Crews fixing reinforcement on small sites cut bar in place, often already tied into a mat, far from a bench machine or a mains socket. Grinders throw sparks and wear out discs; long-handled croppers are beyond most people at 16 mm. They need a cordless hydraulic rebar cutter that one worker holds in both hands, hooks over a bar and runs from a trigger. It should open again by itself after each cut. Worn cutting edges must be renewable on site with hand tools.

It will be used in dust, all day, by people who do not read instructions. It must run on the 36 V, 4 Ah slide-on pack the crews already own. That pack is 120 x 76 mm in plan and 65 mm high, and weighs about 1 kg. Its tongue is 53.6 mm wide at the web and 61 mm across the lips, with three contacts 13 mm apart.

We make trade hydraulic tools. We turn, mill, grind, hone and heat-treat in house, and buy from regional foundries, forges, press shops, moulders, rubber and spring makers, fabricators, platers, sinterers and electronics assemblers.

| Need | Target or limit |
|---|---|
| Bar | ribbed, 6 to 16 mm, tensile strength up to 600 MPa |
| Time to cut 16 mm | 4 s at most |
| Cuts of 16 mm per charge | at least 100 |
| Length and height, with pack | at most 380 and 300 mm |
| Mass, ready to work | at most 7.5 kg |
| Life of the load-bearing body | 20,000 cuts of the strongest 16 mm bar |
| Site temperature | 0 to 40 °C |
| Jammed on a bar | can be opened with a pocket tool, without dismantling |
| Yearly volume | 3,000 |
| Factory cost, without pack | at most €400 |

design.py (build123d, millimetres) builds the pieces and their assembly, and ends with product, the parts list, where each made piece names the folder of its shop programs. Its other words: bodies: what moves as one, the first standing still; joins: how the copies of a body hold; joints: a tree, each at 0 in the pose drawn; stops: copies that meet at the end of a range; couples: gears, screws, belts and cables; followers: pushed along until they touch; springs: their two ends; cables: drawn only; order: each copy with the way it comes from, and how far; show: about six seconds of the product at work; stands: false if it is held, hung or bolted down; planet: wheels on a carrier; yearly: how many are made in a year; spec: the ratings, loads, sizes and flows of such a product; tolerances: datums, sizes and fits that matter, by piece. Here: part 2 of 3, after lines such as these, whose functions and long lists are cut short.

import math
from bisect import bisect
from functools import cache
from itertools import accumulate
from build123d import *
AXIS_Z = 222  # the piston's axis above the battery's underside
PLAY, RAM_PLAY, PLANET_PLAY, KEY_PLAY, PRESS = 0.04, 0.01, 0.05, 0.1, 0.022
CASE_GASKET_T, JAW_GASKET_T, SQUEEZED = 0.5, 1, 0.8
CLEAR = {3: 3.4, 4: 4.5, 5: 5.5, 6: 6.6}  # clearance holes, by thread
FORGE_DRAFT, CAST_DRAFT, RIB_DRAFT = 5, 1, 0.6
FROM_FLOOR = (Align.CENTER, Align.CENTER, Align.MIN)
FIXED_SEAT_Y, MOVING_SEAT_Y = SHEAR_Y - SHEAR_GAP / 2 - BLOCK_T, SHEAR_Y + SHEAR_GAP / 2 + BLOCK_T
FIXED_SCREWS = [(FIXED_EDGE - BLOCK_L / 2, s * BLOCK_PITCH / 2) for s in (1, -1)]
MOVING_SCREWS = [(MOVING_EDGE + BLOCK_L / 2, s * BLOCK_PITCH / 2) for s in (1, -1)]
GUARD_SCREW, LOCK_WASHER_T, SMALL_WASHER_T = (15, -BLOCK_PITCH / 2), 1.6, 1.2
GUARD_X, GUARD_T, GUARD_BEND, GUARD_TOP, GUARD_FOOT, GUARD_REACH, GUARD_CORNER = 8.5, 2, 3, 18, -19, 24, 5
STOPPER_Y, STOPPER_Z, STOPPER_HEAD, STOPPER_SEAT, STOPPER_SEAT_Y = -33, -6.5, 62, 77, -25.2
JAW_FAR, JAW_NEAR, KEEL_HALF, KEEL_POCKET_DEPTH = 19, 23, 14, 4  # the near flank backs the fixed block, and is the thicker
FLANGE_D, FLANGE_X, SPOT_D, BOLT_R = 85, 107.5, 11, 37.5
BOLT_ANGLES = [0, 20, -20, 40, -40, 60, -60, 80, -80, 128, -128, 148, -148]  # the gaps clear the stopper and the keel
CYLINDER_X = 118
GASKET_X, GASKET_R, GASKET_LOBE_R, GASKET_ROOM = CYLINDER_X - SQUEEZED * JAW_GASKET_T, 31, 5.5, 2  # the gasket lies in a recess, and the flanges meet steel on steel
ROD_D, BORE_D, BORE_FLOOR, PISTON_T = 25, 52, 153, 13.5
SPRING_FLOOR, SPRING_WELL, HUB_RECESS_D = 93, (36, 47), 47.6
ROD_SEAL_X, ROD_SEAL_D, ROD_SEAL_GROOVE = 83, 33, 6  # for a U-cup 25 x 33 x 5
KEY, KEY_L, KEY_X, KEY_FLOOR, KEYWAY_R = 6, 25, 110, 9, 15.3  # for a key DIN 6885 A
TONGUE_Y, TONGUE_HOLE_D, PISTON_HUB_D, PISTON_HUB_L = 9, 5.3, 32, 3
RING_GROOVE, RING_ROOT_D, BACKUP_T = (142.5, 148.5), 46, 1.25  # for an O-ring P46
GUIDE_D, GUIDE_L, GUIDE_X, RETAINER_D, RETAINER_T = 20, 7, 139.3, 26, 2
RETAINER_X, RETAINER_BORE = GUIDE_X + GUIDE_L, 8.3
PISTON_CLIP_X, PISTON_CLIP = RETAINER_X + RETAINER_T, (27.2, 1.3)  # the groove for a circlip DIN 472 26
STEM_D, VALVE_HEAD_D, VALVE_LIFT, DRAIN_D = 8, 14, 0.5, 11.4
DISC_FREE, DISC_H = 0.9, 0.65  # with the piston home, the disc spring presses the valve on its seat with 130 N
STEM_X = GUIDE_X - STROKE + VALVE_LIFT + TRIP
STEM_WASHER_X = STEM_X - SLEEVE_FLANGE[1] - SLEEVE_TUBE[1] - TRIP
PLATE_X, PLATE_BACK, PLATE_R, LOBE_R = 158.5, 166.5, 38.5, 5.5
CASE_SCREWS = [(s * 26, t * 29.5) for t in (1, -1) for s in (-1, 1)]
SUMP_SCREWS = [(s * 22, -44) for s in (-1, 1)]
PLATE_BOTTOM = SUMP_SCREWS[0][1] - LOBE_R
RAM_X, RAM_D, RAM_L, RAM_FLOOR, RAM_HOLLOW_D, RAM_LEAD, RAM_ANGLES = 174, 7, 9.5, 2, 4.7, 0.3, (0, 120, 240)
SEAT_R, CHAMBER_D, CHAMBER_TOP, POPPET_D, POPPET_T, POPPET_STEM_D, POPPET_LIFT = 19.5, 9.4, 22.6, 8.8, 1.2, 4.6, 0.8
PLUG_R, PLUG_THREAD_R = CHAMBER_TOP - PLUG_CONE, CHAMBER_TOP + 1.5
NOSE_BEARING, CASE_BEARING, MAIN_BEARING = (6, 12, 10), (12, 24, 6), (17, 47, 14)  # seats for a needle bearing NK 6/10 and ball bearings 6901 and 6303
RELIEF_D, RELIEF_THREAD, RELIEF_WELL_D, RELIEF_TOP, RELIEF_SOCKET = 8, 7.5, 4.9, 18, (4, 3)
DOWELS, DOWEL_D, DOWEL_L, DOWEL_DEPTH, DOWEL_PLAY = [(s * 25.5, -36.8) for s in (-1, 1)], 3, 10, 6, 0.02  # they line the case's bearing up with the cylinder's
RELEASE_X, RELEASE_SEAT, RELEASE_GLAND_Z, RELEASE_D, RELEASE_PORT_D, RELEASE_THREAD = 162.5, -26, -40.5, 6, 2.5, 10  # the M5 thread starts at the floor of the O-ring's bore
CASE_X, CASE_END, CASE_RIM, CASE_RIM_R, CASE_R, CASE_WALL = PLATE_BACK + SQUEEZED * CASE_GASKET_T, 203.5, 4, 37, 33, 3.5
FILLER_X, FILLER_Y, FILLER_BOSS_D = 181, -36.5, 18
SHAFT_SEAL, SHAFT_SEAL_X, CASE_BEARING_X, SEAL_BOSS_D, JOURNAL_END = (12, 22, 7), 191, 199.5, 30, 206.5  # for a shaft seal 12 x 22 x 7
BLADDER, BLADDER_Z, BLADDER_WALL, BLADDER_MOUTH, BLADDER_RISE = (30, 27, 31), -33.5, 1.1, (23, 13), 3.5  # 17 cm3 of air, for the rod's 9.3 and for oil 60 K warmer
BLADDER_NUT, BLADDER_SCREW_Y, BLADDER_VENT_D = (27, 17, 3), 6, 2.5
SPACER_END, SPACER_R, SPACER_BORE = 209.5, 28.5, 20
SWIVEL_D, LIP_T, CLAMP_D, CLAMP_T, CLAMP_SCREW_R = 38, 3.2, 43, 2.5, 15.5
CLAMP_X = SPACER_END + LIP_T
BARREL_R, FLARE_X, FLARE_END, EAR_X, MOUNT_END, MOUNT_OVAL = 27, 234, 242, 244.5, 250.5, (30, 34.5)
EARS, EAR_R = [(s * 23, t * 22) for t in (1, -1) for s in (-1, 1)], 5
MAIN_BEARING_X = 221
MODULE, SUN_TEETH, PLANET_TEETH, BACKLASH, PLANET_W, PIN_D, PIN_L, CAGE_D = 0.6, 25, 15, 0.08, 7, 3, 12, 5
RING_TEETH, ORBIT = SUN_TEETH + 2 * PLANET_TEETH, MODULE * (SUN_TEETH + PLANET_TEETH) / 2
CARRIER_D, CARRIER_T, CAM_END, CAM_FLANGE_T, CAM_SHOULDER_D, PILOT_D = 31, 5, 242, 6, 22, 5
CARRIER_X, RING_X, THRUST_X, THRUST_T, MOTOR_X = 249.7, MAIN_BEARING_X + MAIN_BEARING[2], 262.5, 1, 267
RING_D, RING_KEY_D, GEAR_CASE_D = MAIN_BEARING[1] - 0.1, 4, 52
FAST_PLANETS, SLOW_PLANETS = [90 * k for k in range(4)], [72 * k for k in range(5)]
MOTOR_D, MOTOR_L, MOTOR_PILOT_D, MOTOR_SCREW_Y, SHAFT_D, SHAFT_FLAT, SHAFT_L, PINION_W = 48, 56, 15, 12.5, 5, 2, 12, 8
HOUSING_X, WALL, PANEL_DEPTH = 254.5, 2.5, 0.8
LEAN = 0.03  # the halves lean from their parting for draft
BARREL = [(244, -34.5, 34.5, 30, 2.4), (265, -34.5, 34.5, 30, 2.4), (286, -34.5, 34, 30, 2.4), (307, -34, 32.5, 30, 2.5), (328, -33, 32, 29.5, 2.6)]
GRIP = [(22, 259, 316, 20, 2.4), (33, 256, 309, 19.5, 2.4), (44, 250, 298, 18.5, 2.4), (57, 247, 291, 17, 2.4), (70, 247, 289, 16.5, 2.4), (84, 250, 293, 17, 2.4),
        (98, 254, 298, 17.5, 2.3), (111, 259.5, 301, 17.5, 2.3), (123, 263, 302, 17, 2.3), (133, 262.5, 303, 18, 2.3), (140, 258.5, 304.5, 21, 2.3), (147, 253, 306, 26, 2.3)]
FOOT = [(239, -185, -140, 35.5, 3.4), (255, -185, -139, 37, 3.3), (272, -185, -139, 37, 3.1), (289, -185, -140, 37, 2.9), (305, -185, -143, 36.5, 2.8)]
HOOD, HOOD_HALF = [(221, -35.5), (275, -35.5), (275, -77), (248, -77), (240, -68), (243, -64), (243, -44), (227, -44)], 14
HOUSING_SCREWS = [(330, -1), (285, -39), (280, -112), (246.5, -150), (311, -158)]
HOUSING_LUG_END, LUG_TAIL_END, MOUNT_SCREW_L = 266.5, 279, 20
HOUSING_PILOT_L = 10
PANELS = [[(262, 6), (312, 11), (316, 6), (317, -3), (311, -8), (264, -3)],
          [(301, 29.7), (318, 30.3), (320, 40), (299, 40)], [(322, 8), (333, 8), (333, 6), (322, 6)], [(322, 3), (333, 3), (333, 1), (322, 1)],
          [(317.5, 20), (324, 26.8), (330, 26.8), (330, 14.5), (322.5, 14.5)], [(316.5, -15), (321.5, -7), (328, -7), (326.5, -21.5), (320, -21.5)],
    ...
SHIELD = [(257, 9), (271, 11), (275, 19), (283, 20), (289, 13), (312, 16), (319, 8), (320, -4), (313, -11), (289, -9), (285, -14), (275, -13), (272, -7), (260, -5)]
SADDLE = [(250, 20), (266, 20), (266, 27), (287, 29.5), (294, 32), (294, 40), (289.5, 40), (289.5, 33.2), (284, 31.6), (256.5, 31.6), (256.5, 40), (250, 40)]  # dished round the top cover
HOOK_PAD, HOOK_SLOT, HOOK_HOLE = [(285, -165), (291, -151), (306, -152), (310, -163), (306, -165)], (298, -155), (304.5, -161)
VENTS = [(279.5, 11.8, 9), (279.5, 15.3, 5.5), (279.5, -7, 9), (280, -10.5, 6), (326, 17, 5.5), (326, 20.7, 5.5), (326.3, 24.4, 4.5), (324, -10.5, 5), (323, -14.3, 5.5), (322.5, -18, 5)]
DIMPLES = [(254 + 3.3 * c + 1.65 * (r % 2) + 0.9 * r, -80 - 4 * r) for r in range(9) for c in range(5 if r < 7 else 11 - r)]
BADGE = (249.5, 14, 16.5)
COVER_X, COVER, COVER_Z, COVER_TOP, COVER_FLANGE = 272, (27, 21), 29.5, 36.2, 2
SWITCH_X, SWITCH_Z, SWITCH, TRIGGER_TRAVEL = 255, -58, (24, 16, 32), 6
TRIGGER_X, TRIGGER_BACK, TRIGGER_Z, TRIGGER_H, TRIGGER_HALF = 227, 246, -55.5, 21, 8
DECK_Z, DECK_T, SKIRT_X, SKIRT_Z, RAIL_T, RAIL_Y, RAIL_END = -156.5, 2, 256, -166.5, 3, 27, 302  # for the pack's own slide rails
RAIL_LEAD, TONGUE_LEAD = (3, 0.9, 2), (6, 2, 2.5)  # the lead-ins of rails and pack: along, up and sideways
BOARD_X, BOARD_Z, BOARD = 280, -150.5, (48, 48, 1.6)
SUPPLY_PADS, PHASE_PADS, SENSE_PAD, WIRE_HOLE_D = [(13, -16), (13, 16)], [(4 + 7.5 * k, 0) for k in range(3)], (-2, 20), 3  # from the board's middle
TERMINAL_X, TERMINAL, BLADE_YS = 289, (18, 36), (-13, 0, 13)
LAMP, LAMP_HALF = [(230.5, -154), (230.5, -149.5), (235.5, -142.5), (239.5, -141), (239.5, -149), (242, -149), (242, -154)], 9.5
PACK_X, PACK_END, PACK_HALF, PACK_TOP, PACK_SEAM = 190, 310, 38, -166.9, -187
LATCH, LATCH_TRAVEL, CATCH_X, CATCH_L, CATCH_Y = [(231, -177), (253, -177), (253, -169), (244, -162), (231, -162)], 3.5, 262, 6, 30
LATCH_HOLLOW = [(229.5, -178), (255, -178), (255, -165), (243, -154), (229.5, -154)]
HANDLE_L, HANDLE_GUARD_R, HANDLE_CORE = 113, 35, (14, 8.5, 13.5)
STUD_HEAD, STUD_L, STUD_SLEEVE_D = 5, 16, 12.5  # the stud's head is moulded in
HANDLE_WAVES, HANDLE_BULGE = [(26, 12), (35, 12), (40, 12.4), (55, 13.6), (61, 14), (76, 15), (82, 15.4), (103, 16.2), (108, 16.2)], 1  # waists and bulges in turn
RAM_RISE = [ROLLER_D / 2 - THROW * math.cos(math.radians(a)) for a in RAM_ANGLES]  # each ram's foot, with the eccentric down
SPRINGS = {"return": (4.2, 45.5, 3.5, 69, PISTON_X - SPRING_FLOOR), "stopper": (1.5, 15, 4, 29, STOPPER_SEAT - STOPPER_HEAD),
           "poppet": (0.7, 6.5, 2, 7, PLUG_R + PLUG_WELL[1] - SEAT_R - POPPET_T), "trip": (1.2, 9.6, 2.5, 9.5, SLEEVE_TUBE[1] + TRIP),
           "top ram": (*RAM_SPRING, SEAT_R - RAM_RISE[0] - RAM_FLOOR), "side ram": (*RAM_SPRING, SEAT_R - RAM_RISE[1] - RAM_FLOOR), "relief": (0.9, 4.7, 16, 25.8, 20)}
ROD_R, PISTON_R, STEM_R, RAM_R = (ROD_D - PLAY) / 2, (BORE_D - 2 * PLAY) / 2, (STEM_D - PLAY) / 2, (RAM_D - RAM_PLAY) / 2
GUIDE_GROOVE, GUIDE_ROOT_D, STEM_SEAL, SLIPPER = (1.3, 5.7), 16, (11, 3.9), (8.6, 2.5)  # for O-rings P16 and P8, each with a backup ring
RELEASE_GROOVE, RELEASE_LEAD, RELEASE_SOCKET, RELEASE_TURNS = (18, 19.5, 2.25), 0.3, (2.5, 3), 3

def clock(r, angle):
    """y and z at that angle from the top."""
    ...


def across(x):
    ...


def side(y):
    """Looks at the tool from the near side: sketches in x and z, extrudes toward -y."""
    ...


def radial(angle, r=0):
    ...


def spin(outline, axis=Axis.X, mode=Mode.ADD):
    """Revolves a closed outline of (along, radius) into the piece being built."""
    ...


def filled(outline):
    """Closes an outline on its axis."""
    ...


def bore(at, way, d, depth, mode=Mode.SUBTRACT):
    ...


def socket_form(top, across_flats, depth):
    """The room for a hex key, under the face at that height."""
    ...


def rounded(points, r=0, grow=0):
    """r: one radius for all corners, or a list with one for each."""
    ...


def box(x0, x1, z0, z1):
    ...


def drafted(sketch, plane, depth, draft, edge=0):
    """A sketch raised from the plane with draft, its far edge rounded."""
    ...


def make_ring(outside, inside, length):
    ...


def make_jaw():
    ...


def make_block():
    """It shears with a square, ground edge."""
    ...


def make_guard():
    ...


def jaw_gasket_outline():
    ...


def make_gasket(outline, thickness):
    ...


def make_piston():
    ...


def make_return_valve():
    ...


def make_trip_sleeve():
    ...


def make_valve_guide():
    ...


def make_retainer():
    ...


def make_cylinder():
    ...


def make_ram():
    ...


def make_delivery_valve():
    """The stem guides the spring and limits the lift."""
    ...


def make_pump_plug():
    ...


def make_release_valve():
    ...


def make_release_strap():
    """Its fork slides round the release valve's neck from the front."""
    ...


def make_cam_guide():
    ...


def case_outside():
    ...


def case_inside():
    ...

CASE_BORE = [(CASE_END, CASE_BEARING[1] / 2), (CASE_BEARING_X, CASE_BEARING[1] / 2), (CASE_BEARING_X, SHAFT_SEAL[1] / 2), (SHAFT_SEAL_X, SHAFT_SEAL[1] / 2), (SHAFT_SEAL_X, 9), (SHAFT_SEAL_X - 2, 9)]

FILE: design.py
def make_pump_case():
    with BuildPart() as case:
        add(case_outside())
        add(case_inside(), mode=Mode.SUBTRACT)
        spin(filled(CASE_BORE), mode=Mode.SUBTRACT)
        for y, z in CASE_SCREWS + SUMP_SCREWS:
            bore((CASE_X, y, z), (1, 0, 0), CLEAR[5], CASE_END - CASE_X)
        for y, z in DOWELS:
            bore((CASE_X, y, z), (1, 0, 0), DOWEL_D + DOWEL_PLAY, CASE_RIM)
        for y, d in ((-BLADDER_SCREW_Y, CLEAR[3]), (0, BLADDER_VENT_D), (BLADDER_SCREW_Y, CLEAR[3])):
            bore((CASE_END, y, BLADDER_Z), (-1, 0, 0), d, CASE_WALL + 1)
        split(bisect_by=side(FILLER_Y), keep=Keep.BOTTOM)
        bore((FILLER_X, FILLER_Y, 0), (0, 1, 0), 10, 9)
    return case.part


def bladder_form(inset):
    with BuildPart() as form:
        with BuildSketch(Plane.XY.offset(inset)), Locations((0, -BLADDER_RISE)):
            RectangleRounded(BLADDER[0] - 2 * inset, BLADDER[1] - 2 * inset, 8 - inset)
        extrude(amount=BLADDER[2] - 2 * inset)
        fillet(form.faces().sort_by(Axis.Z)[-1].edges(), 4 - inset)
    return form.part

def make_bladder():
    with BuildPart() as bladder:
        add(bladder_form(0))
        add(bladder_form(BLADDER_WALL), mode=Mode.SUBTRACT)
        with BuildSketch():
            RectangleRounded(*BLADDER_MOUTH, 4)
        extrude(amount=BLADDER_WALL, mode=Mode.SUBTRACT)
    return bladder.part


def make_bladder_nut():
    """Draws the bladder's lip against the case; its middle hole lets the air in."""
    with BuildPart() as nut:
        with BuildSketch():
            RectangleRounded(*BLADDER_NUT[:2], 6)
        extrude(amount=BLADDER_NUT[2], taper=1)
        with GridLocations(2 * BLADDER_SCREW_Y, 0, 2, 1):
            Cone(3.3, 3.1, 9, align=FROM_FLOOR)
            Cone(1.15, 1.27, 9, align=FROM_FLOOR, mode=Mode.SUBTRACT)
        Hole(BLADDER_VENT_D / 2)
    return nut.part


# Neck and gears

def spacer_casting(stock=0):
    with BuildPart() as spacer:
        with BuildSketch(across(CASE_END - stock)) as flat:
            Circle(SPACER_R)
            for y, z in CASE_SCREWS:
                SlotCenterPoint((y / 2, z / 2), (y, z), 2 * LOBE_R - 1)
            fillet([v for v in flat.vertices() if abs(math.hypot(v.X, v.Y) - SPACER_R) < 0.01 and abs(v.Y) > 1], 2)
        extrude(amount=SPACER_END - CASE_END + 2 * stock, taper=2)
    return spacer.part


SPACER_IN = [(CASE_END, CASE_BEARING[1] / 2), (CASE_BEARING_X + CASE_BEARING[2], CASE_BEARING[1] / 2), (CASE_BEARING_X + CASE_BEARING[2], SPACER_BORE / 2), (CLAMP_X, SPACER_BORE / 2)]
CLAMP_SCREWS = [clock(CLAMP_SCREW_R, 45 + 90 * k) for k in range(4)]
HUB_END = CLAMP_X - 0.2  # short of the lip, so that the washer clamps it


def make_pump_spacer():
    with BuildPart() as spacer:
        add(spacer_casting())
        bore((SPACER_END, 0, 0), (1, 0, 0), SWIVEL_D - PLAY, HUB_END - SPACER_END, Mode.ADD)
        spin(filled(SPACER_IN), mode=Mode.SUBTRACT)
        for d, places in ((CLEAR[5], CASE_SCREWS), (4, CLAMP_SCREWS)):
            for y, z in places:
                bore((CASE_END, y, z), (1, 0, 0), d, 10)
    return spacer.part


def make_clamp_washer():
    with BuildPart() as washer:
        add(make_ring(CLAMP_D, SPACER_BORE, CLAMP_T))
        with Locations(*CLAMP_SCREWS):
            Hole(CLEAR[4] / 2)
    return washer.part


def ear_outline(y, z):
    with BuildSketch() as flat:
        SlotCenterPoint((0.85 * y, 0.85 * z), (y, z), 2 * EAR_R)
    return flat.sketch


def mount_casting():
    with BuildPart() as mount:
        spin(filled([(SPACER_END, BARREL_R - 0.5), (FLARE_X, BARREL_R)]))
        for x, oval in ((FLARE_X, (BARREL_R, BARREL_R)), (FLARE_END, (MOUNT_OVAL[0] - 0.4, MOUNT_OVAL[1] - 0.6)), (MOUNT_END, MOUNT_OVAL)):
            with BuildSketch(across(x)):
                Ellipse(*oval)
        loft(ruled=True)
        for y, z in EARS:
            extrude(across(MOUNT_END) * ear_outline(y, z), EAR_X - MOUNT_END, taper=2)
            add(Solid.make_cone(4.1, 4.5, EAR_X - FLARE_X, Plane((EAR_X, y, z), z_dir=(-1, 0, 0))), mode=Mode.SUBTRACT)
    return mount.part


MOUNT_IN = [(MOUNT_END, MAIN_BEARING[1] / 2), (MAIN_BEARING_X, MAIN_BEARING[1] / 2), (MAIN_BEARING_X, CLAMP_D / 2 + 0.3), (CLAMP_X, CLAMP_D / 2 + 0.3), (CLAMP_X, SWIVEL_D / 2), (SPACER_END, SWIVEL_D / 2)]

def mount_pockets():
    """Two cored arcs keep the walls even."""
    with BuildPart() as pockets:
        with BuildSketch(across(MOUNT_END)):
            for start in (68, 248):
                SlotArc(Edge.make_circle(28.8, start_angle=start, end_angle=start + 44), 4.5)
        extrude(amount=FLARE_END - MOUNT_END, taper=3)
    return pockets.part


def make_motor_spacer():
    with BuildPart() as mount:
        add(mount_casting())
        add(mount_pockets(), mode=Mode.SUBTRACT)
        spin(filled(MOUNT_IN), mode=Mode.SUBTRACT)
        for y, z in EARS:
            bore((EAR_X, y, z), (1, 0, 0), CLEAR[4], MOUNT_END - EAR_X)
    return mount.part


def gear_outline(teeth, tip=1, root=1.25, thin=BACKLASH / 2):
    """Involute teeth of 20 degrees, the first on x."""
    pitch = MODULE * teeth / 2
    base, low, high = pitch * math.cos(math.radians(20)), pitch - root * MODULE, pitch + tip * MODULE
    involute = lambda r: math.tan(a := math.acos(min(base / r, 1))) - a
    half = lambda r: (math.pi * MODULE / 2 - thin) / (2 * pitch) + involute(pitch) - involute(r)
    at = lambda r, a: (r * math.cos(a), r * math.sin(a))
    flank, step, edges = (max(base, low), pitch, high), 2 * math.pi / teeth, []
    for a in (k * step for k in range(teeth)):
        up, down = ([at(r, a + s * half(r)) for r in flank] for s in (-1, 1))
        edges += [Edge.make_three_point_arc(*up), Edge.make_line(up[2], down[2]), Edge.make_three_point_arc(*down[::-1]),
                  Edge.make_three_point_arc(down[0], at(low - 0.05 * (low >= base), a + step / 2), at(flank[0], a + step - half(flank[0])))]
    return Face(Wire(edges))


def make_planet(journal):
    with BuildPart() as planet:
        extrude(gear_outline(PLANET_TEETH), PLANET_W)
        Hole((journal + PLANET_PLAY) / 2)
    return planet.part


def shaft_outline(play=0):
    with BuildSketch() as flat:
        Circle((SHAFT_D + play) / 2)
        Polygon(*box(SHAFT_FLAT + play / 2, SHAFT_D, -SHAFT_D, SHAFT_D), align=None, mode=Mode.SUBTRACT)
    return flat.sketch


def make_pinion():
    """The shaft's flat drives it; it floats between the carrier and the flat's end, and so shares the load among the planets."""
    with BuildPart() as pinion:
        extrude(gear_outline(SUN_TEETH), PINION_W)
        extrude(shaft_outline(KEY_PLAY), PINION_W, mode=Mode.SUBTRACT)
    return pinion.part

def make_carrier():
    with BuildPart() as carrier:
        Cylinder(CARRIER_D / 2, CARRIER_T, align=FROM_FLOOR)
        extrude(gear_outline(SUN_TEETH), CAM_END + 0.3 - CARRIER_X)
        Hole(PILOT_D / 2)
        with PolarLocations(ORBIT, len(FAST_PLANETS)):
            Hole((PIN_D - PRESS) / 2)
    return carrier.part


def ring_outline():
    with BuildSketch() as flat:
        Circle(RING_D / 2)
        with PolarLocations(RING_D / 2, 4):
            Circle(RING_KEY_D / 2, mode=Mode.SUBTRACT)
    return flat.sketch


def ring_bore():
    return gear_outline(RING_TEETH, 1.25, 0.75, -BACKLASH / 2)


def make_ring_gear():
    with BuildPart() as ring:
        extrude(ring_outline(), THRUST_X - RING_X)
        extrude(ring_bore(), THRUST_X - RING_X, mode=Mode.SUBTRACT)
    return ring.part


def make_thrust_washer():
    return make_ring(RING_D - RING_KEY_D - 0.5, MODULE * (SUN_TEETH + 4), THRUST_T)


def gear_case_room():
    floor = THRUST_X + THRUST_T
    with BuildPart() as room:
        with BuildSketch(across(MOUNT_END)):
            Circle(RING_D / 2 + 0.2)
            with PolarLocations(RING_D / 2 + 0.2, 4):
                Circle(RING_KEY_D / 2, mode=Mode.SUBTRACT)
        extrude(amount=floor - MOUNT_END, taper=RIB_DRAFT)
        bore((floor, 0, 0), (1, 0, 0), MOTOR_PILOT_D + 0.05, MOTOR_X - floor, Mode.ADD)
        for y in (-MOTOR_SCREW_Y, MOTOR_SCREW_Y):
            bore((floor, y, 0), (1, 0, 0), CLEAR[3], MOTOR_X - floor, Mode.ADD)
            add(Solid.make_cone(3.5, 1.7, 1.8, Plane((floor, y, 0), z_dir=(1, 0, 0))))
        for y, z in EARS:
            bore((MOUNT_END, y, z), (1, 0, 0), CLEAR[4], HOUSING_X - MOUNT_END, Mode.ADD)
    return room.part


def make_gear_case():
    with BuildPart() as case:
        for x, less in ((MOUNT_END, 0), (HOUSING_X, 0.1)):
            with BuildSketch(across(x)):
                Ellipse(MOUNT_OVAL[0] - less, MOUNT_OVAL[1] - less)
        loft()
        for y, z in EARS:
            extrude(across(MOUNT_END) * ear_outline(y, z), HOUSING_X - MOUNT_END, taper=1.5)
        spin(filled([(HOUSING_X, GEAR_CASE_D / 2), (MOTOR_X, GEAR_CASE_D / 2 - 0.25)]))
        add(gear_case_room(), mode=Mode.SUBTRACT)
    return case.part


# Housing

def hull(rows, wall, plane, ends=(0, 0)):
    """The near half of a smooth body through the rows, set in by wall; ends: the radii that round it off."""
    slope = lambda k, i: (rows[min(k + 1, len(rows) - 1)][i] - rows[max(k - 1, 0)][i]) / (rows[min(k + 1, len(rows) - 1)][0] - rows[max(k - 1, 0)][0])
    shrunk = lambda row, s, by: (s, row[1] + by[0], row[2] - by[1], row[3] - by[2], row[4])
    inner = [shrunk(r, r[0], [wall * math.hypot(1, slope(k, i)) for i in (1, 2, 3)]) for k, r in enumerate(rows)]
    cap = lambda row, r, way: [shrunk(row, row[0] + way * r * math.sin(t), [r * (1 - math.cos(t))] * 3) for t in (k * math.pi / 40 for k in range(1, 18))] if r > 0 else []
    inner = cap(inner[0], ends[0] - wall if ends[0] else 0, -1)[::-1] + inner + cap(inner[-1], ends[1] - wall if ends[1] else 0, 1)
    if any(ends):  # even steps keep the loft from bulging
        run = [0, *accumulate(math.hypot(b[0] - a[0], b[3] - a[3]) for a, b in zip(inner, inner[1:]))]
        steps = [(min(bisect(run, s := run[-1] * k / 19), len(run) - 1), s) for k in range(20)]
        inner = [[u + (v - u) * (s - run[i - 1]) / (run[i] - run[i - 1]) for u, v in zip(inner[i - 1], inner[i])] for i, s in steps]
    sections, middle, length = [], (rows[0][0] + rows[-1][0]) / 2, rows[-1][0] - rows[0][0]
    for s, a, b, half, n in inner:
        turns = [(math.cos(k * math.pi / 16), abs(math.sin(k * math.pi / 16)) * (k < 16)) for k in range(17)]
        unit = [(c / (r := (abs(c) ** n + h ** n) ** (1 / n)), h / r) for c, h in turns]
        shear = 2 * LEAN * (s - middle) / length * any(ends)
        points = [Vector(s - shear * half * h, (a + b) / 2 + c * ((b - a) / 2 - LEAN * half * h), half * h) for c, h in unit]
        ways = [Vector(-shear * w, -LEAN, w) * half * math.pi / 16 for w in (1, -1)]
        sections.append(plane * Wire([Edge.make_spline(points, ways, parameters=list(range(17)), scale=False), Edge.make_line(points[-1], points[0])]))
    return Solid.make_loft(sections)


def barrel(wall):
    return hull(BARREL, wall, side(0), (0, 12)).split(across(HOUSING_X), Keep.TOP)


def grip(wall):
    return hull(GRIP, wall, Plane((0, 0, 0), (0, 0, -1), (0, -1, 0)))


def foot(wall):
    return hull(FOOT, wall, side(0), (12.5, 18))


def rib(x0, x1, z0, z1, depth=40, draft=RIB_DRAFT):
    """A rib that thickens from the parting toward the wall."""
    return drafted(rounded(box(x0, x1, z0, z1)), side(0), depth, -draft)


def seat(points, depth, r=0):
    return drafted(rounded(points, r), side(0), depth, RIB_DRAFT)


def peg(x, z, d, y0, y1, draft):
    return Solid.make_cone(d / 2, d / 2 + abs(y1 - y0) * math.tan(math.radians(draft)), abs(y1 - y0), Plane((x, y0, z), z_dir=(0, y1 - y0, 0)))


@cache
def housing_outside():
    """The near half as a solid, with its shield, panels and grip pattern."""
    def prisms(outlines, r, y=-8):
        return [Solid.extrude(f, (0, -40, 0)) for o in outlines for f in (side(y) * rounded(o, r)).faces()]

    with BuildSketch(side(-8)) as dimples:
        with Locations(*DIMPLES):
            SlotOverall(3, 1.5, rotation=90)
    with BuildSketch(side(-8)) as hook:
        with Locations(HOOK_SLOT):
            SlotOverall(13, 2.2)
        with Locations(HOOK_HOLE):
            Circle(2.2)
    sunk = lambda body, tools: Compound(tools).cut(body)
    deep = lambda sketch: [Solid.extrude(f, (0, -40, 0)) for f in sketch.faces()]
    with BuildPart() as half:
        add(barrel(0))
        add([barrel(-1) & Solid.extrude((side(0) * rounded(raised, 1.5)).face(), (0, -40, 0)) for raised in (SHIELD, SADDLE)])
        add(sunk(barrel(PANEL_DEPTH), prisms(PANELS[:-3], 0.8, 1)), mode=Mode.SUBTRACT)
        add(grip(0).cut(sunk(grip(PANEL_DEPTH), prisms(PANELS[-3:-1], 0.5) + deep(dimples.sketch))))
        add(foot(0).fuse(foot(-1.2) & prisms([HOOK_PAD], 2)[0]).cut(sunk(foot(PANEL_DEPTH), prisms(PANELS[-1:], 1.5) + deep(hook.sketch))))
        add(drafted(rounded(HOOD, 2.6), side(0), HOOD_HALF, 2, 2))
        badge = drafted(rounded(box(BADGE[0] - BADGE[1] / 2, BADGE[0] + BADGE[1] / 2, -143, -138.2)), side(0), BADGE[2], 2)
        add(badge.fillet(3.5, badge.faces().sort_by(Axis.Y)[0].edges().filter_by(Axis.Z)))
        for y, z in EARS[::2]:
            with BuildSketch(side(-14)):
                Polygon(*box(HOUSING_X - 2, HOUSING_LUG_END, z - EAR_R - 0.3, z + EAR_R + 0.3), align=None)
            lug = extrude(amount=-y + EAR_R - 14, taper=2, mode=Mode.PRIVATE).solid()
            add(lug.fillet(4, lug.faces().sort_by(Axis.Y)[0].edges().filter_by(Axis.X)).split(across(HOUSING_X), Keep.TOP))
            tail = [(x, z + math.copysign(EAR_R - 0.4, s * z)) for x, s in ((HOUSING_X + 5, -1), (LUG_TAIL_END - 3.5, -1), (LUG_TAIL_END, 1), (HOUSING_X + 5, 1))]
            add(drafted(rounded(tail), side(-14), -y + EAR_R - 15.2, 2, 3))
    return half.part


@cache
def housing_room():
    """The room in the near half, less its ribs, with the openings at the parting."""
    x0, x1, z0, z1 = SWITCH_X, SWITCH_X + SWITCH[0], SWITCH_Z - SWITCH[2] / 2, SWITCH_Z + SWITCH[2] / 2
    c0, c1, b0, b1 = COVER_X - COVER[0] / 2, COVER_X + COVER[0] / 2, BOARD_X - BOARD[0] / 2, BOARD_X + BOARD[0] / 2
    with BuildPart() as rail:
        (long, up, aside), top = RAIL_LEAD, SKIRT_Z + RAIL_T - 0.4
        add(drafted(rounded([(SKIRT_X, SKIRT_Z), (RAIL_END, SKIRT_Z), (RAIL_END, top), (SKIRT_X + long, top), (SKIRT_X, top - up)]), side(0), 40, -RIB_DRAFT))
        add(seat(box(SKIRT_X - 2, RAIL_END + 2, SKIRT_Z - 2, DECK_Z), RAIL_Y), mode=Mode.SUBTRACT)
        with BuildSketch(Plane.XY.offset(SKIRT_Z - 1)):
            add(rounded([(SKIRT_X + long, -RAIL_Y), (SKIRT_X - long, -RAIL_Y), (SKIRT_X - long, -RAIL_Y - 2 * aside)]))
        extrude(amount=RAIL_T + 2, mode=Mode.SUBTRACT)
    with BuildPart() as ribs:
        add([rib(x, x + 1.4, -32, 36) for x in (291, 316)])  # motor cradles, which also part the cool air from the warm
        add([rib(x0 - 2, x1 + 3, z - 0.7, z + 0.7) for z in (z0 + 4, z1 - 3)] + [rib(x0 + 10, x0 + 11.4, z0 - 3, z1 + 3)])
        add([rib(c0 - 4, c0, COVER_Z - 1.8, 36, 20), rib(c1, c1 + 4, COVER_Z - 1.8, 36, 20)])
        add([rib(222, 325, DECK_Z + 0.4, DECK_Z + DECK_T - 0.2), rail.part])
        add([rib(x - 1.4, x + 1.4, DECK_Z + 1, BOARD_Z + 3.5).split(side(5 - BOARD[1] / 2), Keep.TOP) for x in (b0, b1)] + [rib(240.5, 244, DECK_Z + 1, -147, 40)])
        for y, z in EARS[::2]:
            add(rib(HOUSING_X - 1, HOUSING_LUG_END - 1, z - 4, z + 4).split(side(y), Keep.TOP))
            add(Solid.make_cylinder(4.2, HOUSING_LUG_END - HOUSING_X, Plane((HOUSING_X - 1, y, z), z_dir=(1, 0, 0))))
    with BuildPart() as room:
        add([barrel(WALL), grip(WALL), foot(WALL)])
        add(drafted(rounded(HOOD, 0, -WALL), side(0), HOOD_HALF - WALL, 2))
        add(ribs.part, mode=Mode.SUBTRACT)
        bore((MOTOR_X, 0, 0), (1, 0, 0), MOTOR_D + 0.2, MOTOR_L, Mode.ADD)
        split(bisect_by=side(0))
        add(seat(box(x0 - 0.15, x1 + 0.15, z0 - 0.15, z1 + 0.15), SWITCH[1] / 2 + 0.1))
        add(seat(box(b0 - 0.35, b1 + 0.35, BOARD_Z - 0.3, BOARD_Z + BOARD[2] + 0.3), BOARD[1] / 2 + 0.15))
        add(seat(box(TERMINAL_X - TERMINAL[0] / 2 - 0.3, TERMINAL_X + TERMINAL[0] / 2 + 0.3, DECK_Z - 2, DECK_Z + 4), TERMINAL[1] / 2 + 0.1))
        add(seat(box(CATCH_X - 0.55, CATCH_X + CATCH_L + 1, SKIRT_Z - 2, SKIRT_Z + RAIL_T + 1), CATCH_Y + 0.5))
        add(seat(box(c0 - COVER_FLANGE - 0.25, c1 + COVER_FLANGE + 0.25, COVER_Z - 0.2, COVER_Z + 1.7), COVER[1] / 2 + 0.15))
    return room.part


@cache
def housing_openings():
    with BuildPart() as openings:
        add(seat([(215, DECK_Z + 0.2), (SKIRT_X + 0.3, DECK_Z + 0.2), (SKIRT_X + 0.3, SKIRT_Z + 0.2 + RAIL_LEAD[1]), (SKIRT_X + RAIL_LEAD[0], SKIRT_Z + 0.2), (330, SKIRT_Z + 0.2), (330, -195), (215, -195)], 44))
        add(seat(box(232, SWITCH_X - 2.5, TRIGGER_Z - TRIGGER_H / 2 - 0.5, TRIGGER_Z + TRIGGER_H / 2 + 0.5), TRIGGER_HALF + 0.4))
        add(drafted(rounded(LAMP, 0, 0.25), side(0), LAMP_HALF + 0.1, RIB_DRAFT))
        add(seat([(224, -150), (231, -150), (239.5, -141), (239.5, -136), (224, -136)], LAMP_HALF + 0.1))
        with BuildSketch(Plane.XY.offset(COVER_Z + 1)):
            with Locations((COVER_X, 0)):
                RectangleRounded(COVER[0] + 0.3, COVER[1] + 0.3, 6.15)
        add(extrude(amount=8, mode=Mode.PRIVATE).split(side(0), Keep.TOP))
    return openings.part


def housing_tools(screwed):
    """Outside, room and slide pins of a half, as on the near side; the screws go in from the far half."""
    with BuildPart() as room:
        add(housing_room())
        add([peg(x, z, 9.5 if screwed else 6, 0, -40, RIB_DRAFT) for x, z in HOUSING_SCREWS], mode=Mode.SUBTRACT)
        add(housing_openings())
        add([peg(x, z, CLEAR[3], 0, -3, 0.6) if screwed else peg(x, z, 2.5, 0, -14, -0.55) for x, z in HOUSING_SCREWS])
    with BuildPart() as cuts:
        with BuildSketch(side(-15)):
            for x, z, length in VENTS:
                with Locations((x, z)):
                    SlotOverall(length, 2)
        extrude(amount=20, taper=-1)
        if screwed:
            add([peg(x, z, 6.2, -3, -42, RIB_DRAFT) for x, z in HOUSING_SCREWS])
    pins = [Solid.make_cone(1.75, 1.55, HOUSING_PILOT_L, Plane((HOUSING_X, y, z), z_dir=(1, 0, 0))) for y, z in EARS[::2]]
    return room.part, cuts.part, pins


def make_housing(screwed=False):
    room, cuts, pins = housing_tools(screwed)
    with BuildPart() as half:
        add(housing_outside())
        for tool in (room, cuts, pins):
            add(tool, mode=Mode.SUBTRACT)
    return half.part.mirror(Plane.XZ) if screwed else half.part


def cover_form(inset):
    with BuildPart() as form:
        with BuildSketch():
            RectangleRounded(COVER[0] - 2 * inset, COVER[1] - 2 * inset, 6 - inset)
        extrude(amount=COVER_TOP - COVER_Z - inset, taper=1)
        fillet(form.faces().sort_by(Axis.Z)[-1].edges(), 1)
    return form.part


def make_cover():
    with BuildPart() as cover:
        Box(COVER[0] + 2 * COVER_FLANGE, COVER[1], 1.5, align=FROM_FLOOR)
        add(cover_form(0))
        add(cover_form(1.6), mode=Mode.SUBTRACT)
    return cover.part


def make_board():
    with BuildPart() as board:
        with BuildSketch():
            RectangleRounded(*BOARD[:2], 1)
            with Locations(*SUPPLY_PADS, *PHASE_PADS):
                Circle(WIRE_HOLE_D / 2, mode=Mode.SUBTRACT)
        extrude(amount=BOARD[2])
    return board.part


def handle_outside():
    with BuildPart() as handle:
        with BuildSketch(Plane.XZ):
            with BuildLine():
                rings = [p for k in range(5) for p in ((12, 14 + 2.5 * k), (11.3, 14.8 + 2.5 * k), (12, 15.6 + 2.5 * k))]
                Polyline((0, 0), (9.5, 0), (10.5, 4.5), (HANDLE_GUARD_R - 0.3, 5.3), (HANDLE_GUARD_R, 5.6), (HANDLE_GUARD_R, 7.2), (HANDLE_GUARD_R - 0.3, 7.5), (20, 8), (19.3, 8.5), (12.5, 8.7), (12, 9.5), *rings, HANDLE_WAVES[0][::-1])
                for k, (a, b) in enumerate(zip(HANDLE_WAVES, HANDLE_WAVES[1:])):
                    SagittaArc(a[::-1], b[::-1], 0.2 if k % 2 else -HANDLE_BULGE * (b[0] - a[0]) / 15)
                ThreePointArc(HANDLE_WAVES[-1][::-1], (19, HANDLE_L - 2.3), (17, HANDLE_L))
                Polyline((17, HANDLE_L), (0, HANDLE_L), (0, 0))
            make_face()
        revolve(axis=Axis.Z)
    return handle.part


def handle_core():
    with BuildPart() as core:
        spin(filled([(HANDLE_CORE[0], HANDLE_CORE[1] - 1.5), (HANDLE_CORE[0] + 1.5, HANDLE_CORE[1]), (35, 9), (70, 12), (HANDLE_L - 9, HANDLE_CORE[2] - 0.7), (HANDLE_L - 8, HANDLE_CORE[2]), (HANDLE_L, HANDLE_CORE[2] + 0.3)]), Axis.Z)
    return core.part


def handle_stud():
    return Pos(0, 0, STUD_HEAD) * make_hex_bolt(10, STUD_L)


def make_handle():
    with BuildPart() as handle:
        add(handle_outside())
        add([handle_core(), handle_stud()], mode=Mode.SUBTRACT)
        bore((0, 0, 0), (0, 0, 1), STUD_SLEEVE_D, STUD_HEAD)
    return handle.part


# Bought parts

def make_spring(kind):
    wire, outside, _, _, fitted = SPRINGS[kind]
    return make_ring(outside, outside - 2 * wire, fitted)


def make_screw(d, length, head, socket, knurls=0):
    """head: its outline from the bearing face up; socket: across flats and depth."""
    with BuildPart() as screw:
        spin(filled([(-length, d / 2 - 0.5), (0.5 - length, d / 2), (min(head[0][0], 0) - 0.01, d / 2), *head]), Axis.Z)
        add(socket_form(head[-1][0], *socket), mode=Mode.SUBTRACT)
        if knurls:
            with PolarLocations(head[0][1], knurls):
                Box(0.4, 0.4, 3 * d, mode=Mode.SUBTRACT)
    return screw.part


def make_cap_screw(d, length):
    r = {4: 3.5, 5: 4.25, 6: 5}[d]
    return make_screw(d, length, [(0, r), (0.9 * d, r), (d, 0.9 * r)], (d - 1, 0.55 * d), 20 * (d == 6))

def make_tapping_screw(d, length):
    with BuildPart() as screw:
        spin(filled([(-length, 0.1 * d), (0.8 * d - length, d / 2), (0, d / 2), (0, 0.95 * d), (0.48 * d, 0.95 * d), (0.83 * d, 0.63 * d)]), Axis.Z)
        with Locations((0, 0, 0.83 * d)):
            for turn in (0, 90):
                Box(d, 0.2 * d, 0.8 * d, rotation=(0, 0, turn), mode=Mode.SUBTRACT)
    return screw.part


def make_hex_bolt(d, length):
    with BuildPart() as bolt:
        with BuildSketch():
            RegularPolygon(0.8 * d, 6, major_radius=False)
        extrude(amount=0.64 * d)
        spin(filled([(0, 0.8 * d), (0.1 * d, 0.93 * d), (0.54 * d, 0.93 * d), (0.64 * d, 0.8 * d)]), Axis.Z, Mode.INTERSECT)
        spin(filled([(-length, d / 2 - 0.6), (0.6 - length, d / 2), (0, d / 2)]), Axis.Z)
    return bolt.part


def make_lock_nut():
    with BuildPart() as nut:
        with BuildSketch():
            RegularPolygon(4, 6, major_radius=False)
        extrude(amount=4.7)
        Cylinder(3.6, 6.2, align=FROM_FLOOR)
        Hole(2.5)
    return nut.part


def make_thin_nut():
    with BuildPart() as nut:
        with BuildSketch():
            RegularPolygon(6.5, 6, major_radius=False)
        extrude(amount=4)
        spin(filled([(0, 6.5), (0.8, 7.6), (3.2, 7.6), (4, 6.5)]), Axis.Z, Mode.INTERSECT)
        Hole(RELIEF_D / 2)
    return nut.part


def make_o_ring(inside, cord):
    with BuildPart() as ring:
        Torus((inside + cord) / 2, cord / 2)
    return ring.part


def make_backup_ring(outside, inside):
    with BuildPart() as ring:
        add(make_ring(outside - PLAY, inside, BACKUP_T))
        with Locations((outside / 2, 0, 0)):
            Box(outside - inside + 2, 0.3, 10, rotation=(60, 0, 0), mode=Mode.SUBTRACT)  # the scarf
    return ring.part


def make_lathed(outline):
    with BuildPart() as part:
        spin(outline, Axis.Z)
    return part.part


def make_bearing(size, outer):
    d, outside, width = size
    race = d + 0.32 * (outside - d)
    return make_ring(outside, race + 0.6, width) if outer else make_ring(race, d, width)


def make_needle_bearing(size, outer):
    """Its ring, or the needles in their cage, which run on the shaft."""
    d, outside, width = size
    return make_ring(outside, d + 3.06, width) if outer else make_ring(d + 3, d, width)


def make_pin(d, length):
    return make_lathed(filled([(0, d / 2), (length, d / 2)]))

def make_circlip(groove, thickness):
    with BuildPart() as clip:
        with BuildSketch():
            Circle(groove / 2)
            Circle(0.4 * groove, mode=Mode.SUBTRACT)
            with Locations(*[(s * 4.3, 2.2 - groove / 2 + 0.7) for s in (-1, 1)]):
                Circle(1.9)
                Circle(0.9, mode=Mode.SUBTRACT)
            Rectangle(5, groove, align=(Align.CENTER, Align.MAX), mode=Mode.SUBTRACT)
            Circle(groove / 2, mode=Mode.INTERSECT)
        extrude(amount=thickness)
    return clip.part


def make_key():
    with BuildPart() as key:
        with BuildSketch():
            SlotOverall(KEY_L, KEY)
        extrude(amount=KEY)
    return key.part


def make_motor():
    with BuildPart() as motor:
        Cylinder(MOTOR_D / 2, MOTOR_L, align=FROM_FLOOR)
        bore((0, 0, 0), (0, 0, -1), MOTOR_PILOT_D, 2, Mode.ADD)
        spin(filled([(-2, SHAFT_D / 2 + 0.03), (6, SHAFT_D / 2 + 0.03), (6, 22), (19, 22), (19, 12.5), (MOTOR_L - 5, 12.5), (MOTOR_L - 5, SHAFT_D / 2 + 0.03), (MOTOR_L - 1, SHAFT_D / 2 + 0.03)]), Axis.Z, Mode.SUBTRACT)
        with Locations((0, 0, 12.5)), PolarLocations(MOTOR_D / 2, 6):
            Box(8, 16, 10, mode=Mode.SUBTRACT)
        with Locations((0, 0, 19)), PolarLocations(17.5, 6):
            Cylinder(2.5, MOTOR_L, align=FROM_FLOOR, mode=Mode.SUBTRACT)
        for x in (-MOTOR_SCREW_Y, MOTOR_SCREW_Y):
            bore((x, 0, 0), (0, 0, 1), 3, 6)
    return motor.part


def make_rotor():
    with BuildPart() as rotor:
        spin(filled([(-3.8, SHAFT_D / 2), (6.3, SHAFT_D / 2), (6.3, 5), (8, 5), (8, 21), (9, 21), (9, 6), (20, 6), (20, 12), (MOTOR_L - 5.3, 12), (MOTOR_L - 5.3, SHAFT_D / 2), (MOTOR_L - 1.5, SHAFT_D / 2)]), Axis.Z)
        extrude(shaft_outline(), -SHAFT_L)
        with Locations((0, 0, 9)), PolarLocations(16, 11):
            Box(10, 1, 8, align=FROM_FLOOR)
    return rotor.part


def make_switch():
    with BuildPart() as switch:
        with Locations((SWITCH_X + SWITCH[0] / 2, 0, SWITCH_Z)):
            Box(*SWITCH)
        bore((SWITCH_X, 0, TRIGGER_Z), (1, 0, 0), 8.1, 6 + TRIGGER_TRAVEL)
    return switch.part


def make_trigger():
    top, low = TRIGGER_Z + TRIGGER_H / 2, TRIGGER_Z - TRIGGER_H / 2
    with BuildPart() as trigger:
        with BuildSketch(side(TRIGGER_HALF)):
            with BuildLine():
                Polyline((TRIGGER_X + 5, low), (TRIGGER_BACK, low), (TRIGGER_BACK, top), (TRIGGER_X + 1, top))
                Spline((TRIGGER_X + 1, top), (TRIGGER_X + 2, top - 7), (TRIGGER_X, low + 6), (TRIGGER_X + 5, low))
            make_face()
        extrude(amount=2 * TRIGGER_HALF)
        fillet(trigger.edges().filter_by(GeomType.BSPLINE), 2.5)
        bore((TRIGGER_BACK, 0, TRIGGER_Z), (1, 0, 0), 8, SWITCH_X + 6 - TRIGGER_BACK, Mode.ADD)
    return trigger.part


def make_terminals():
    """The tails of its two outer blades are soldered straight into the board."""
    with BuildPart() as block:
        with Locations((TERMINAL_X, 0, DECK_Z + DECK_T / 2)):
            Box(*TERMINAL, DECK_T + 1)
            with Locations((0, 0, -DECK_T / 2 - 0.75), (0, 0, DECK_T / 2 + 0.75)):
                Box(TERMINAL[0] + 4, TERMINAL[1], 1.2)
        with Locations(*[(TERMINAL_X, y, DECK_Z - 4.5) for y in BLADE_YS]):
            Box(14, 0.8, 8)
        chamfer(block.edges().filter_by(Axis.Y).group_by(Axis.Z)[0].group_by(Axis.X)[0], 3)
        for x, y in SUPPLY_PADS:
            bore((BOARD_X + x, y, DECK_Z + DECK_T), (0, 0, 1), WIRE_HOLE_D - 0.2, BOARD_Z + BOARD[2] + 1 - DECK_Z - DECK_T, Mode.ADD)
    return block.part


def make_lamp():
    with BuildPart() as lamp:
        extrude(side(0) * rounded(LAMP), LAMP_HALF, both=True)
        with BuildSketch(Plane((LAMP[1][0], 0, LAMP[1][1]), (0, -1, 0), (LAMP[1][1] - LAMP[2][1], 0, LAMP[2][0] - LAMP[1][0]))):  # the lens
            add(rounded([(-4, 1.5), (4, 1.5), (7.5, 7.3), (-7.5, 7.3)], 1))
        extrude(amount=-0.8, mode=Mode.SUBTRACT)
    return lamp.part


def latch_form(play, travel):
    with BuildPart() as latch:
        extrude(side(-22 + travel + play) * rounded(LATCH, 2 + play, play), PACK_HALF - 21 + travel + play)
        with BuildSketch(Plane.XY.offset(SKIRT_Z - play)):
            Polygon((250, -22 + travel + play), (250, -26 - play), (CATCH_X - play, -26 - play), (CATCH_X - play, -CATCH_Y), (CATCH_X + 1.5, -CATCH_Y), (CATCH_X + CATCH_L + play, -26 - travel), (CATCH_X + CATCH_L + play, -22 + travel + play), align=None)
        extrude(amount=RAIL_T - 0.3 + 2 * play, dir=(0, 0, 1))
    return latch.part


def make_latch():
    with BuildPart() as latch:
        add(latch_form(0, 0))
        extrude(side(-PACK_HALF - 1) * rounded(LATCH, 1, -2.5), -0.8, mode=Mode.SUBTRACT)
    return latch.part


def make_battery():
    nose, brow = (PACK_X, -175), (226, DECK_Z - 0.6)
    with BuildPart() as pack:
        with BuildSketch(Plane.XY.offset(-AXIS_Z)):
            with Locations(((PACK_X + PACK_END) / 2, 0)):
                RectangleRounded(PACK_END - PACK_X, 2 * PACK_HALF, 12)
        extrude(amount=AXIS_Z + brow[1])
        fillet(pack.faces().sort_by(Axis.Z)[0].edges(), 3)
        top = extrude(side(0) * rounded([(PACK_X, -AXIS_Z), nose, brow, (SKIRT_X - 0.3, brow[1]), (SKIRT_X - 0.3, PACK_TOP), (PACK_END - TONGUE_LEAD[0], PACK_TOP), (PACK_END, PACK_TOP - TONGUE_LEAD[1]), (PACK_END, -AXIS_Z)]), PACK_HALF, both=True, mode=Mode.PRIVATE).solid()
        add(top, mode=Mode.INTERSECT)
        slope = Plane((*nose[:1], 0, nose[1]), (brow[0] - nose[0], 0, brow[1] - nose[1]), (nose[1] - brow[1], 0, brow[0] - nose[0]))
        with BuildSketch(Plane(slope.origin, (0, 1, 0), slope.x_dir).offset(-8)):  # the nose's bevelled sides
            for s in (-1, 1):
                add(rounded([(s * 28, 0.1), (s * 39, -9), (s * 39, 0.1)]))
        extrude(amount=56, mode=Mode.SUBTRACT)
        with BuildSketch(across(brow[0] - 10)):
            for s in (-1, 1):
                add(rounded([(s * 31, brow[1] + 0.1), (s * 39, brow[1] - 5), (s * 39, brow[1] + 0.1)]))
        extrude(amount=SKIRT_X - brow[0] + 10, mode=Mode.SUBTRACT)
        with BuildSketch(slope):
            with Locations((24, 0)):
                RectangleRounded(20, 29, 2)
            for s in (-1, 1):
                add(rounded([(3.5, s * 21), (35, s * 25), (35, s * 26.5), (3.5, s * 26.5)], 0.6))
        extrude(amount=-0.6, mode=Mode.SUBTRACT)
        with BuildSketch(side(-PACK_HALF)) as flank:
            add(rounded([(204, -200), (214, -190.5), (297, -190.5), (299, -195), (299, -208), (264, -208), (254, -217.5), (204, -217.5)], 1.5))
            add(rounded(box(258.5, 267, -177, -172), 1.5))
            with Locations(*[(265.5 + 7.5 * k, -214) for k in range(5)]):
                SlotOverall(9, 2, rotation=45)
        details = extrude(amount=-0.7, mode=Mode.SUBTRACT)
        hollow = extrude(side(-PACK_HALF) * rounded(LATCH_HOLLOW, 2), -2, mode=Mode.SUBTRACT)
        add([details.mirror(Plane.XZ), hollow.mirror(Plane.XZ)], mode=Mode.SUBTRACT)
        with BuildSketch(Plane.XY.offset(PACK_SEAM)):
            with Locations(((PACK_X + PACK_END) / 2, 0)):
                Rectangle(130, 90)
                RectangleRounded(PACK_END - PACK_X - 1, 2 * PACK_HALF - 1, 11.5, mode=Mode.SUBTRACT)
        extrude(amount=0.7, mode=Mode.SUBTRACT)
        for x, up, aside in ((SKIRT_X - 1, 0, 0), (RAIL_END - TONGUE_LEAD[0], 0, 0), (RAIL_END, *TONGUE_LEAD[1:])):  # the tongue; its shoulders slide under the deck
            web, lip, under, step = RAIL_Y - 0.2 - aside, RAIL_Y + 3.5 - aside, SKIRT_Z + RAIL_T + 0.1 + up, TERMINAL[1] / 2 + 2
            half = [(web, PACK_TOP), (web, under), (lip, under), (lip, brow[1]), (step, brow[1]), (step, DECK_Z - 2)]
            with BuildSketch(across(x)):
                Polygon(*half, *[(-y, z) for y, z in half[::-1]], align=None)
        loft(ruled=True)
        with BuildSketch(Plane.XY.offset(PACK_TOP)):  # flared slots for the blades
            half = [(TERMINAL_X - 8, -0.4), (RAIL_END - TONGUE_LEAD[0], -0.4), (RAIL_END, -0.4 - TONGUE_LEAD[2])]
            with Locations(*[(0, y) for y in BLADE_YS]):
                Polygon(*half, *[(x, -y) for x, y in half[::-1]], align=None)
        extrude(amount=DECK_Z - PACK_TOP, mode=Mode.SUBTRACT)
        well = latch_form(0.15, LATCH_TRAVEL - 0.15)
        add([well, well.mirror(Plane.XZ)], mode=Mode.SUBTRACT)
    return pack.part


def on(x, y=0, z=0, way=(1, 0, 0)):
    """Stands a piece's z axis at that place on the tool."""
    return Plane((x, y, z + AXIS_Z), x_dir=(0, 1, 0) if way[0] else (1, 0, 0), z_dir=way).location


TOOL, NEAR, FAR, AHEAD, BACK, UP, DOWN = Pos(0, 0, AXIS_Z), (0, -1, 0), (0, 1, 0), (-1, 0, 0), (1, 0, 0), (0, 0, 1), (0, 0, -1)
SLOW_X, FAST_X = CAM_END + 0.3, CARRIER_X + CARRIER_T + 0.3


def orbit(x, angle):
    """A planet's place, turned so that its teeth mesh."""
    return on(x, *clock(ORBIT, angle - 90)) * Rot(0, 0, angle * (1 + SUN_TEETH / PLANET_TEETH))


if __name__ == "__main__":
    block, lock_washer, m5_washer, pin = make_block(), make_ring(8.8, 5.1, LOCK_WASHER_T), make_ring(10, 5.3, 1), make_pin(PIN_D, PIN_L)
    planet, fast_planet, small_washer = make_planet(PIN_D), make_planet(CAGE_D), make_ring(7, 4.1, SMALL_WASHER_T)
    m5x12, m5x20, m5x45, m5x50, m6x18, m4x10 = (make_cap_screw(*size) for size in ((5, 12), (5, 20), (5, 45), (5, 50), (6, 18), (4, 10)))
    ram, poppet, plug, cam_guide, latch = make_ram(), make_delivery_valve(), make_pump_plug(), make_cam_guide(), make_latch()
    guard_y = -JAW_NEAR - GUARD_T
    pump = lambda angle, r: TOOL * radial(angle, r).location
    assembly = Compound(children=[
        TOOL * make_cylinder(),  # Cylinder-1
        TOOL * make_jaw(),  # Jaw housing-1
        on((GASKET_X + CYLINDER_X - JAW_GASKET_T) / 2) * make_gasket(jaw_gasket_outline(), JAW_GASKET_T),  # Cylinder gasket-1
        *[on(FLANGE_X, *clock(BOLT_R, a), AHEAD) * m6x18 for a in BOLT_ANGLES],  # Flange screw
        on(FIXED_SCREWS[0][0], FIXED_SEAT_Y, 0, FAR) * block,  # Cutter block-1
        on(MOVING_SCREWS[0][0], MOVING_SEAT_Y, 0, NEAR) * Rot(0, 0, 180) * block,  # Cutter block-2
        TOOL * make_guard(),  # Guard-1
        *[on(x, guard_y, z, NEAR) * lock_washer for x, z in (*FIXED_SCREWS, GUARD_SCREW)],  # Lock washer
        *[on(x, TONGUE_Y, z, FAR) * lock_washer for x, z in MOVING_SCREWS],  # Lock washer
        *[on(x, guard_y - LOCK_WASHER_T, z, NEAR) * m5x20 for x, z in FIXED_SCREWS],  # Long block screw
        *[on(x, TONGUE_Y + LOCK_WASHER_T, z, FAR) * m5x12 for x, z in MOVING_SCREWS],  # Short block screw
        on(GUARD_SCREW[0], guard_y - LOCK_WASHER_T, GUARD_SCREW[1], NEAR) * m5x12,  # Guard screw-1
        on(STOPPER_HEAD, STOPPER_Y, STOPPER_Z, AHEAD) * Rot(0, 0, 30) * make_hex_bolt(10, 30),  # Stopper bolt-1
        on(STOPPER_HEAD, STOPPER_Y, STOPPER_Z) * make_spring("stopper"),  # Stopper spring-1
        on(ROD_SEAL_X) * make_lathed([(2.75, 14.5), (5, 13.6), (5, 12.7), (4.1, 12.1), (2, 12.6), (0, 12.6), (0, 16.3), (2, 16.3), (4.1, 16.65), (5, 16), (5, 15.3)]),  # Rod seal-1
        on(SPRING_FLOOR) * make_spring("return"),  # Return spring-1
        TOOL * make_piston(),  # Piston-1
        on(KEY_X + KEY_L / 2, 0, -KEY_FLOOR, DOWN) * make_key(),  # Piston key-1
        on(RING_GROOVE[0]) * make_backup_ring(BORE_D, RING_ROOT_D),  # Backup ring-1
        on((sum(RING_GROOVE) + BACKUP_T) / 2) * make_o_ring(45.7, 3.5),  # Piston seal-1
        TOOL * make_return_valve(),  # Return valve-1
        on(GUIDE_X) * make_valve_guide(),  # Valve guide-1
        on(GUIDE_X + GUIDE_GROOVE[0]) * make_backup_ring(GUIDE_D, GUIDE_ROOT_D),  # Guide backup ring-1
        on(GUIDE_X + (sum(GUIDE_GROOVE) + BACKUP_T) / 2) * make_o_ring(15.8, 2.4),  # Guide seal-1
        on(RETAINER_X - STEM_SEAL[1]) * make_backup_ring(STEM_SEAL[0], STEM_D),  # Stem backup ring-1
        on(RETAINER_X - SLIPPER[1] / 2) * make_o_ring(8.5, 1.5),  # Stem seal-1
        on(RETAINER_X - SLIPPER[1]) * make_ring(SLIPPER[0], 2 * STEM_R, SLIPPER[1]),  # Stem slipper-1
        on(RETAINER_X) * make_retainer(),  # Guide retainer-1
        on(PISTON_CLIP_X) * make_circlip(PISTON_CLIP[0], 1.2),  # Piston circlip-1
        on(PISTON_CLIP_X) * make_lathed([(0, 8), (0.4, 8), (DISC_FREE, 4.1), (DISC_FREE - 0.4, 4.1)]),  # Disc spring-1
        on(STEM_X, way=AHEAD) * make_trip_sleeve(),  # Trip sleeve-1
        on(STEM_WASHER_X) * make_spring("trip"),  # Trip spring-1
        on(STEM_WASHER_X, way=AHEAD) * m5_washer,  # Washer-1
        on(STEM_WASHER_X - 1, way=AHEAD) * make_lock_nut(),  # Valve nut-1
        *[pump(a, r) * ram for a, r in zip(RAM_ANGLES, RAM_RISE)],  # Pump ram
        pump(0, RAM_RISE[0] + RAM_FLOOR) * make_spring("top ram"),  # Top ram spring-1
        *[pump(a, RAM_RISE[1] + RAM_FLOOR) * make_spring("side ram") for a in RAM_ANGLES[1:]],  # Side ram spring
        *[pump(a, SEAT_R) * poppet for a in RAM_ANGLES],  # Delivery valve
        *[pump(a, SEAT_R + POPPET_T) * make_spring("poppet") for a in RAM_ANGLES],  # Valve spring
        *[pump(a, PLUG_R) * plug for a in RAM_ANGLES],  # Pump plug
        on(RELEASE_X, 0, RELEASE_SEAT, DOWN) * make_release_valve(),  # Release valve-1
        on(RELEASE_X, 0, RELEASE_SEAT - sum(RELEASE_GROOVE[:2]) / 2, DOWN) * make_o_ring(4.5, 1),  # Release seal-1
        on(RELEASE_X, 0, PLATE_BOTTOM, DOWN) * make_release_strap(),  # Release strap-1
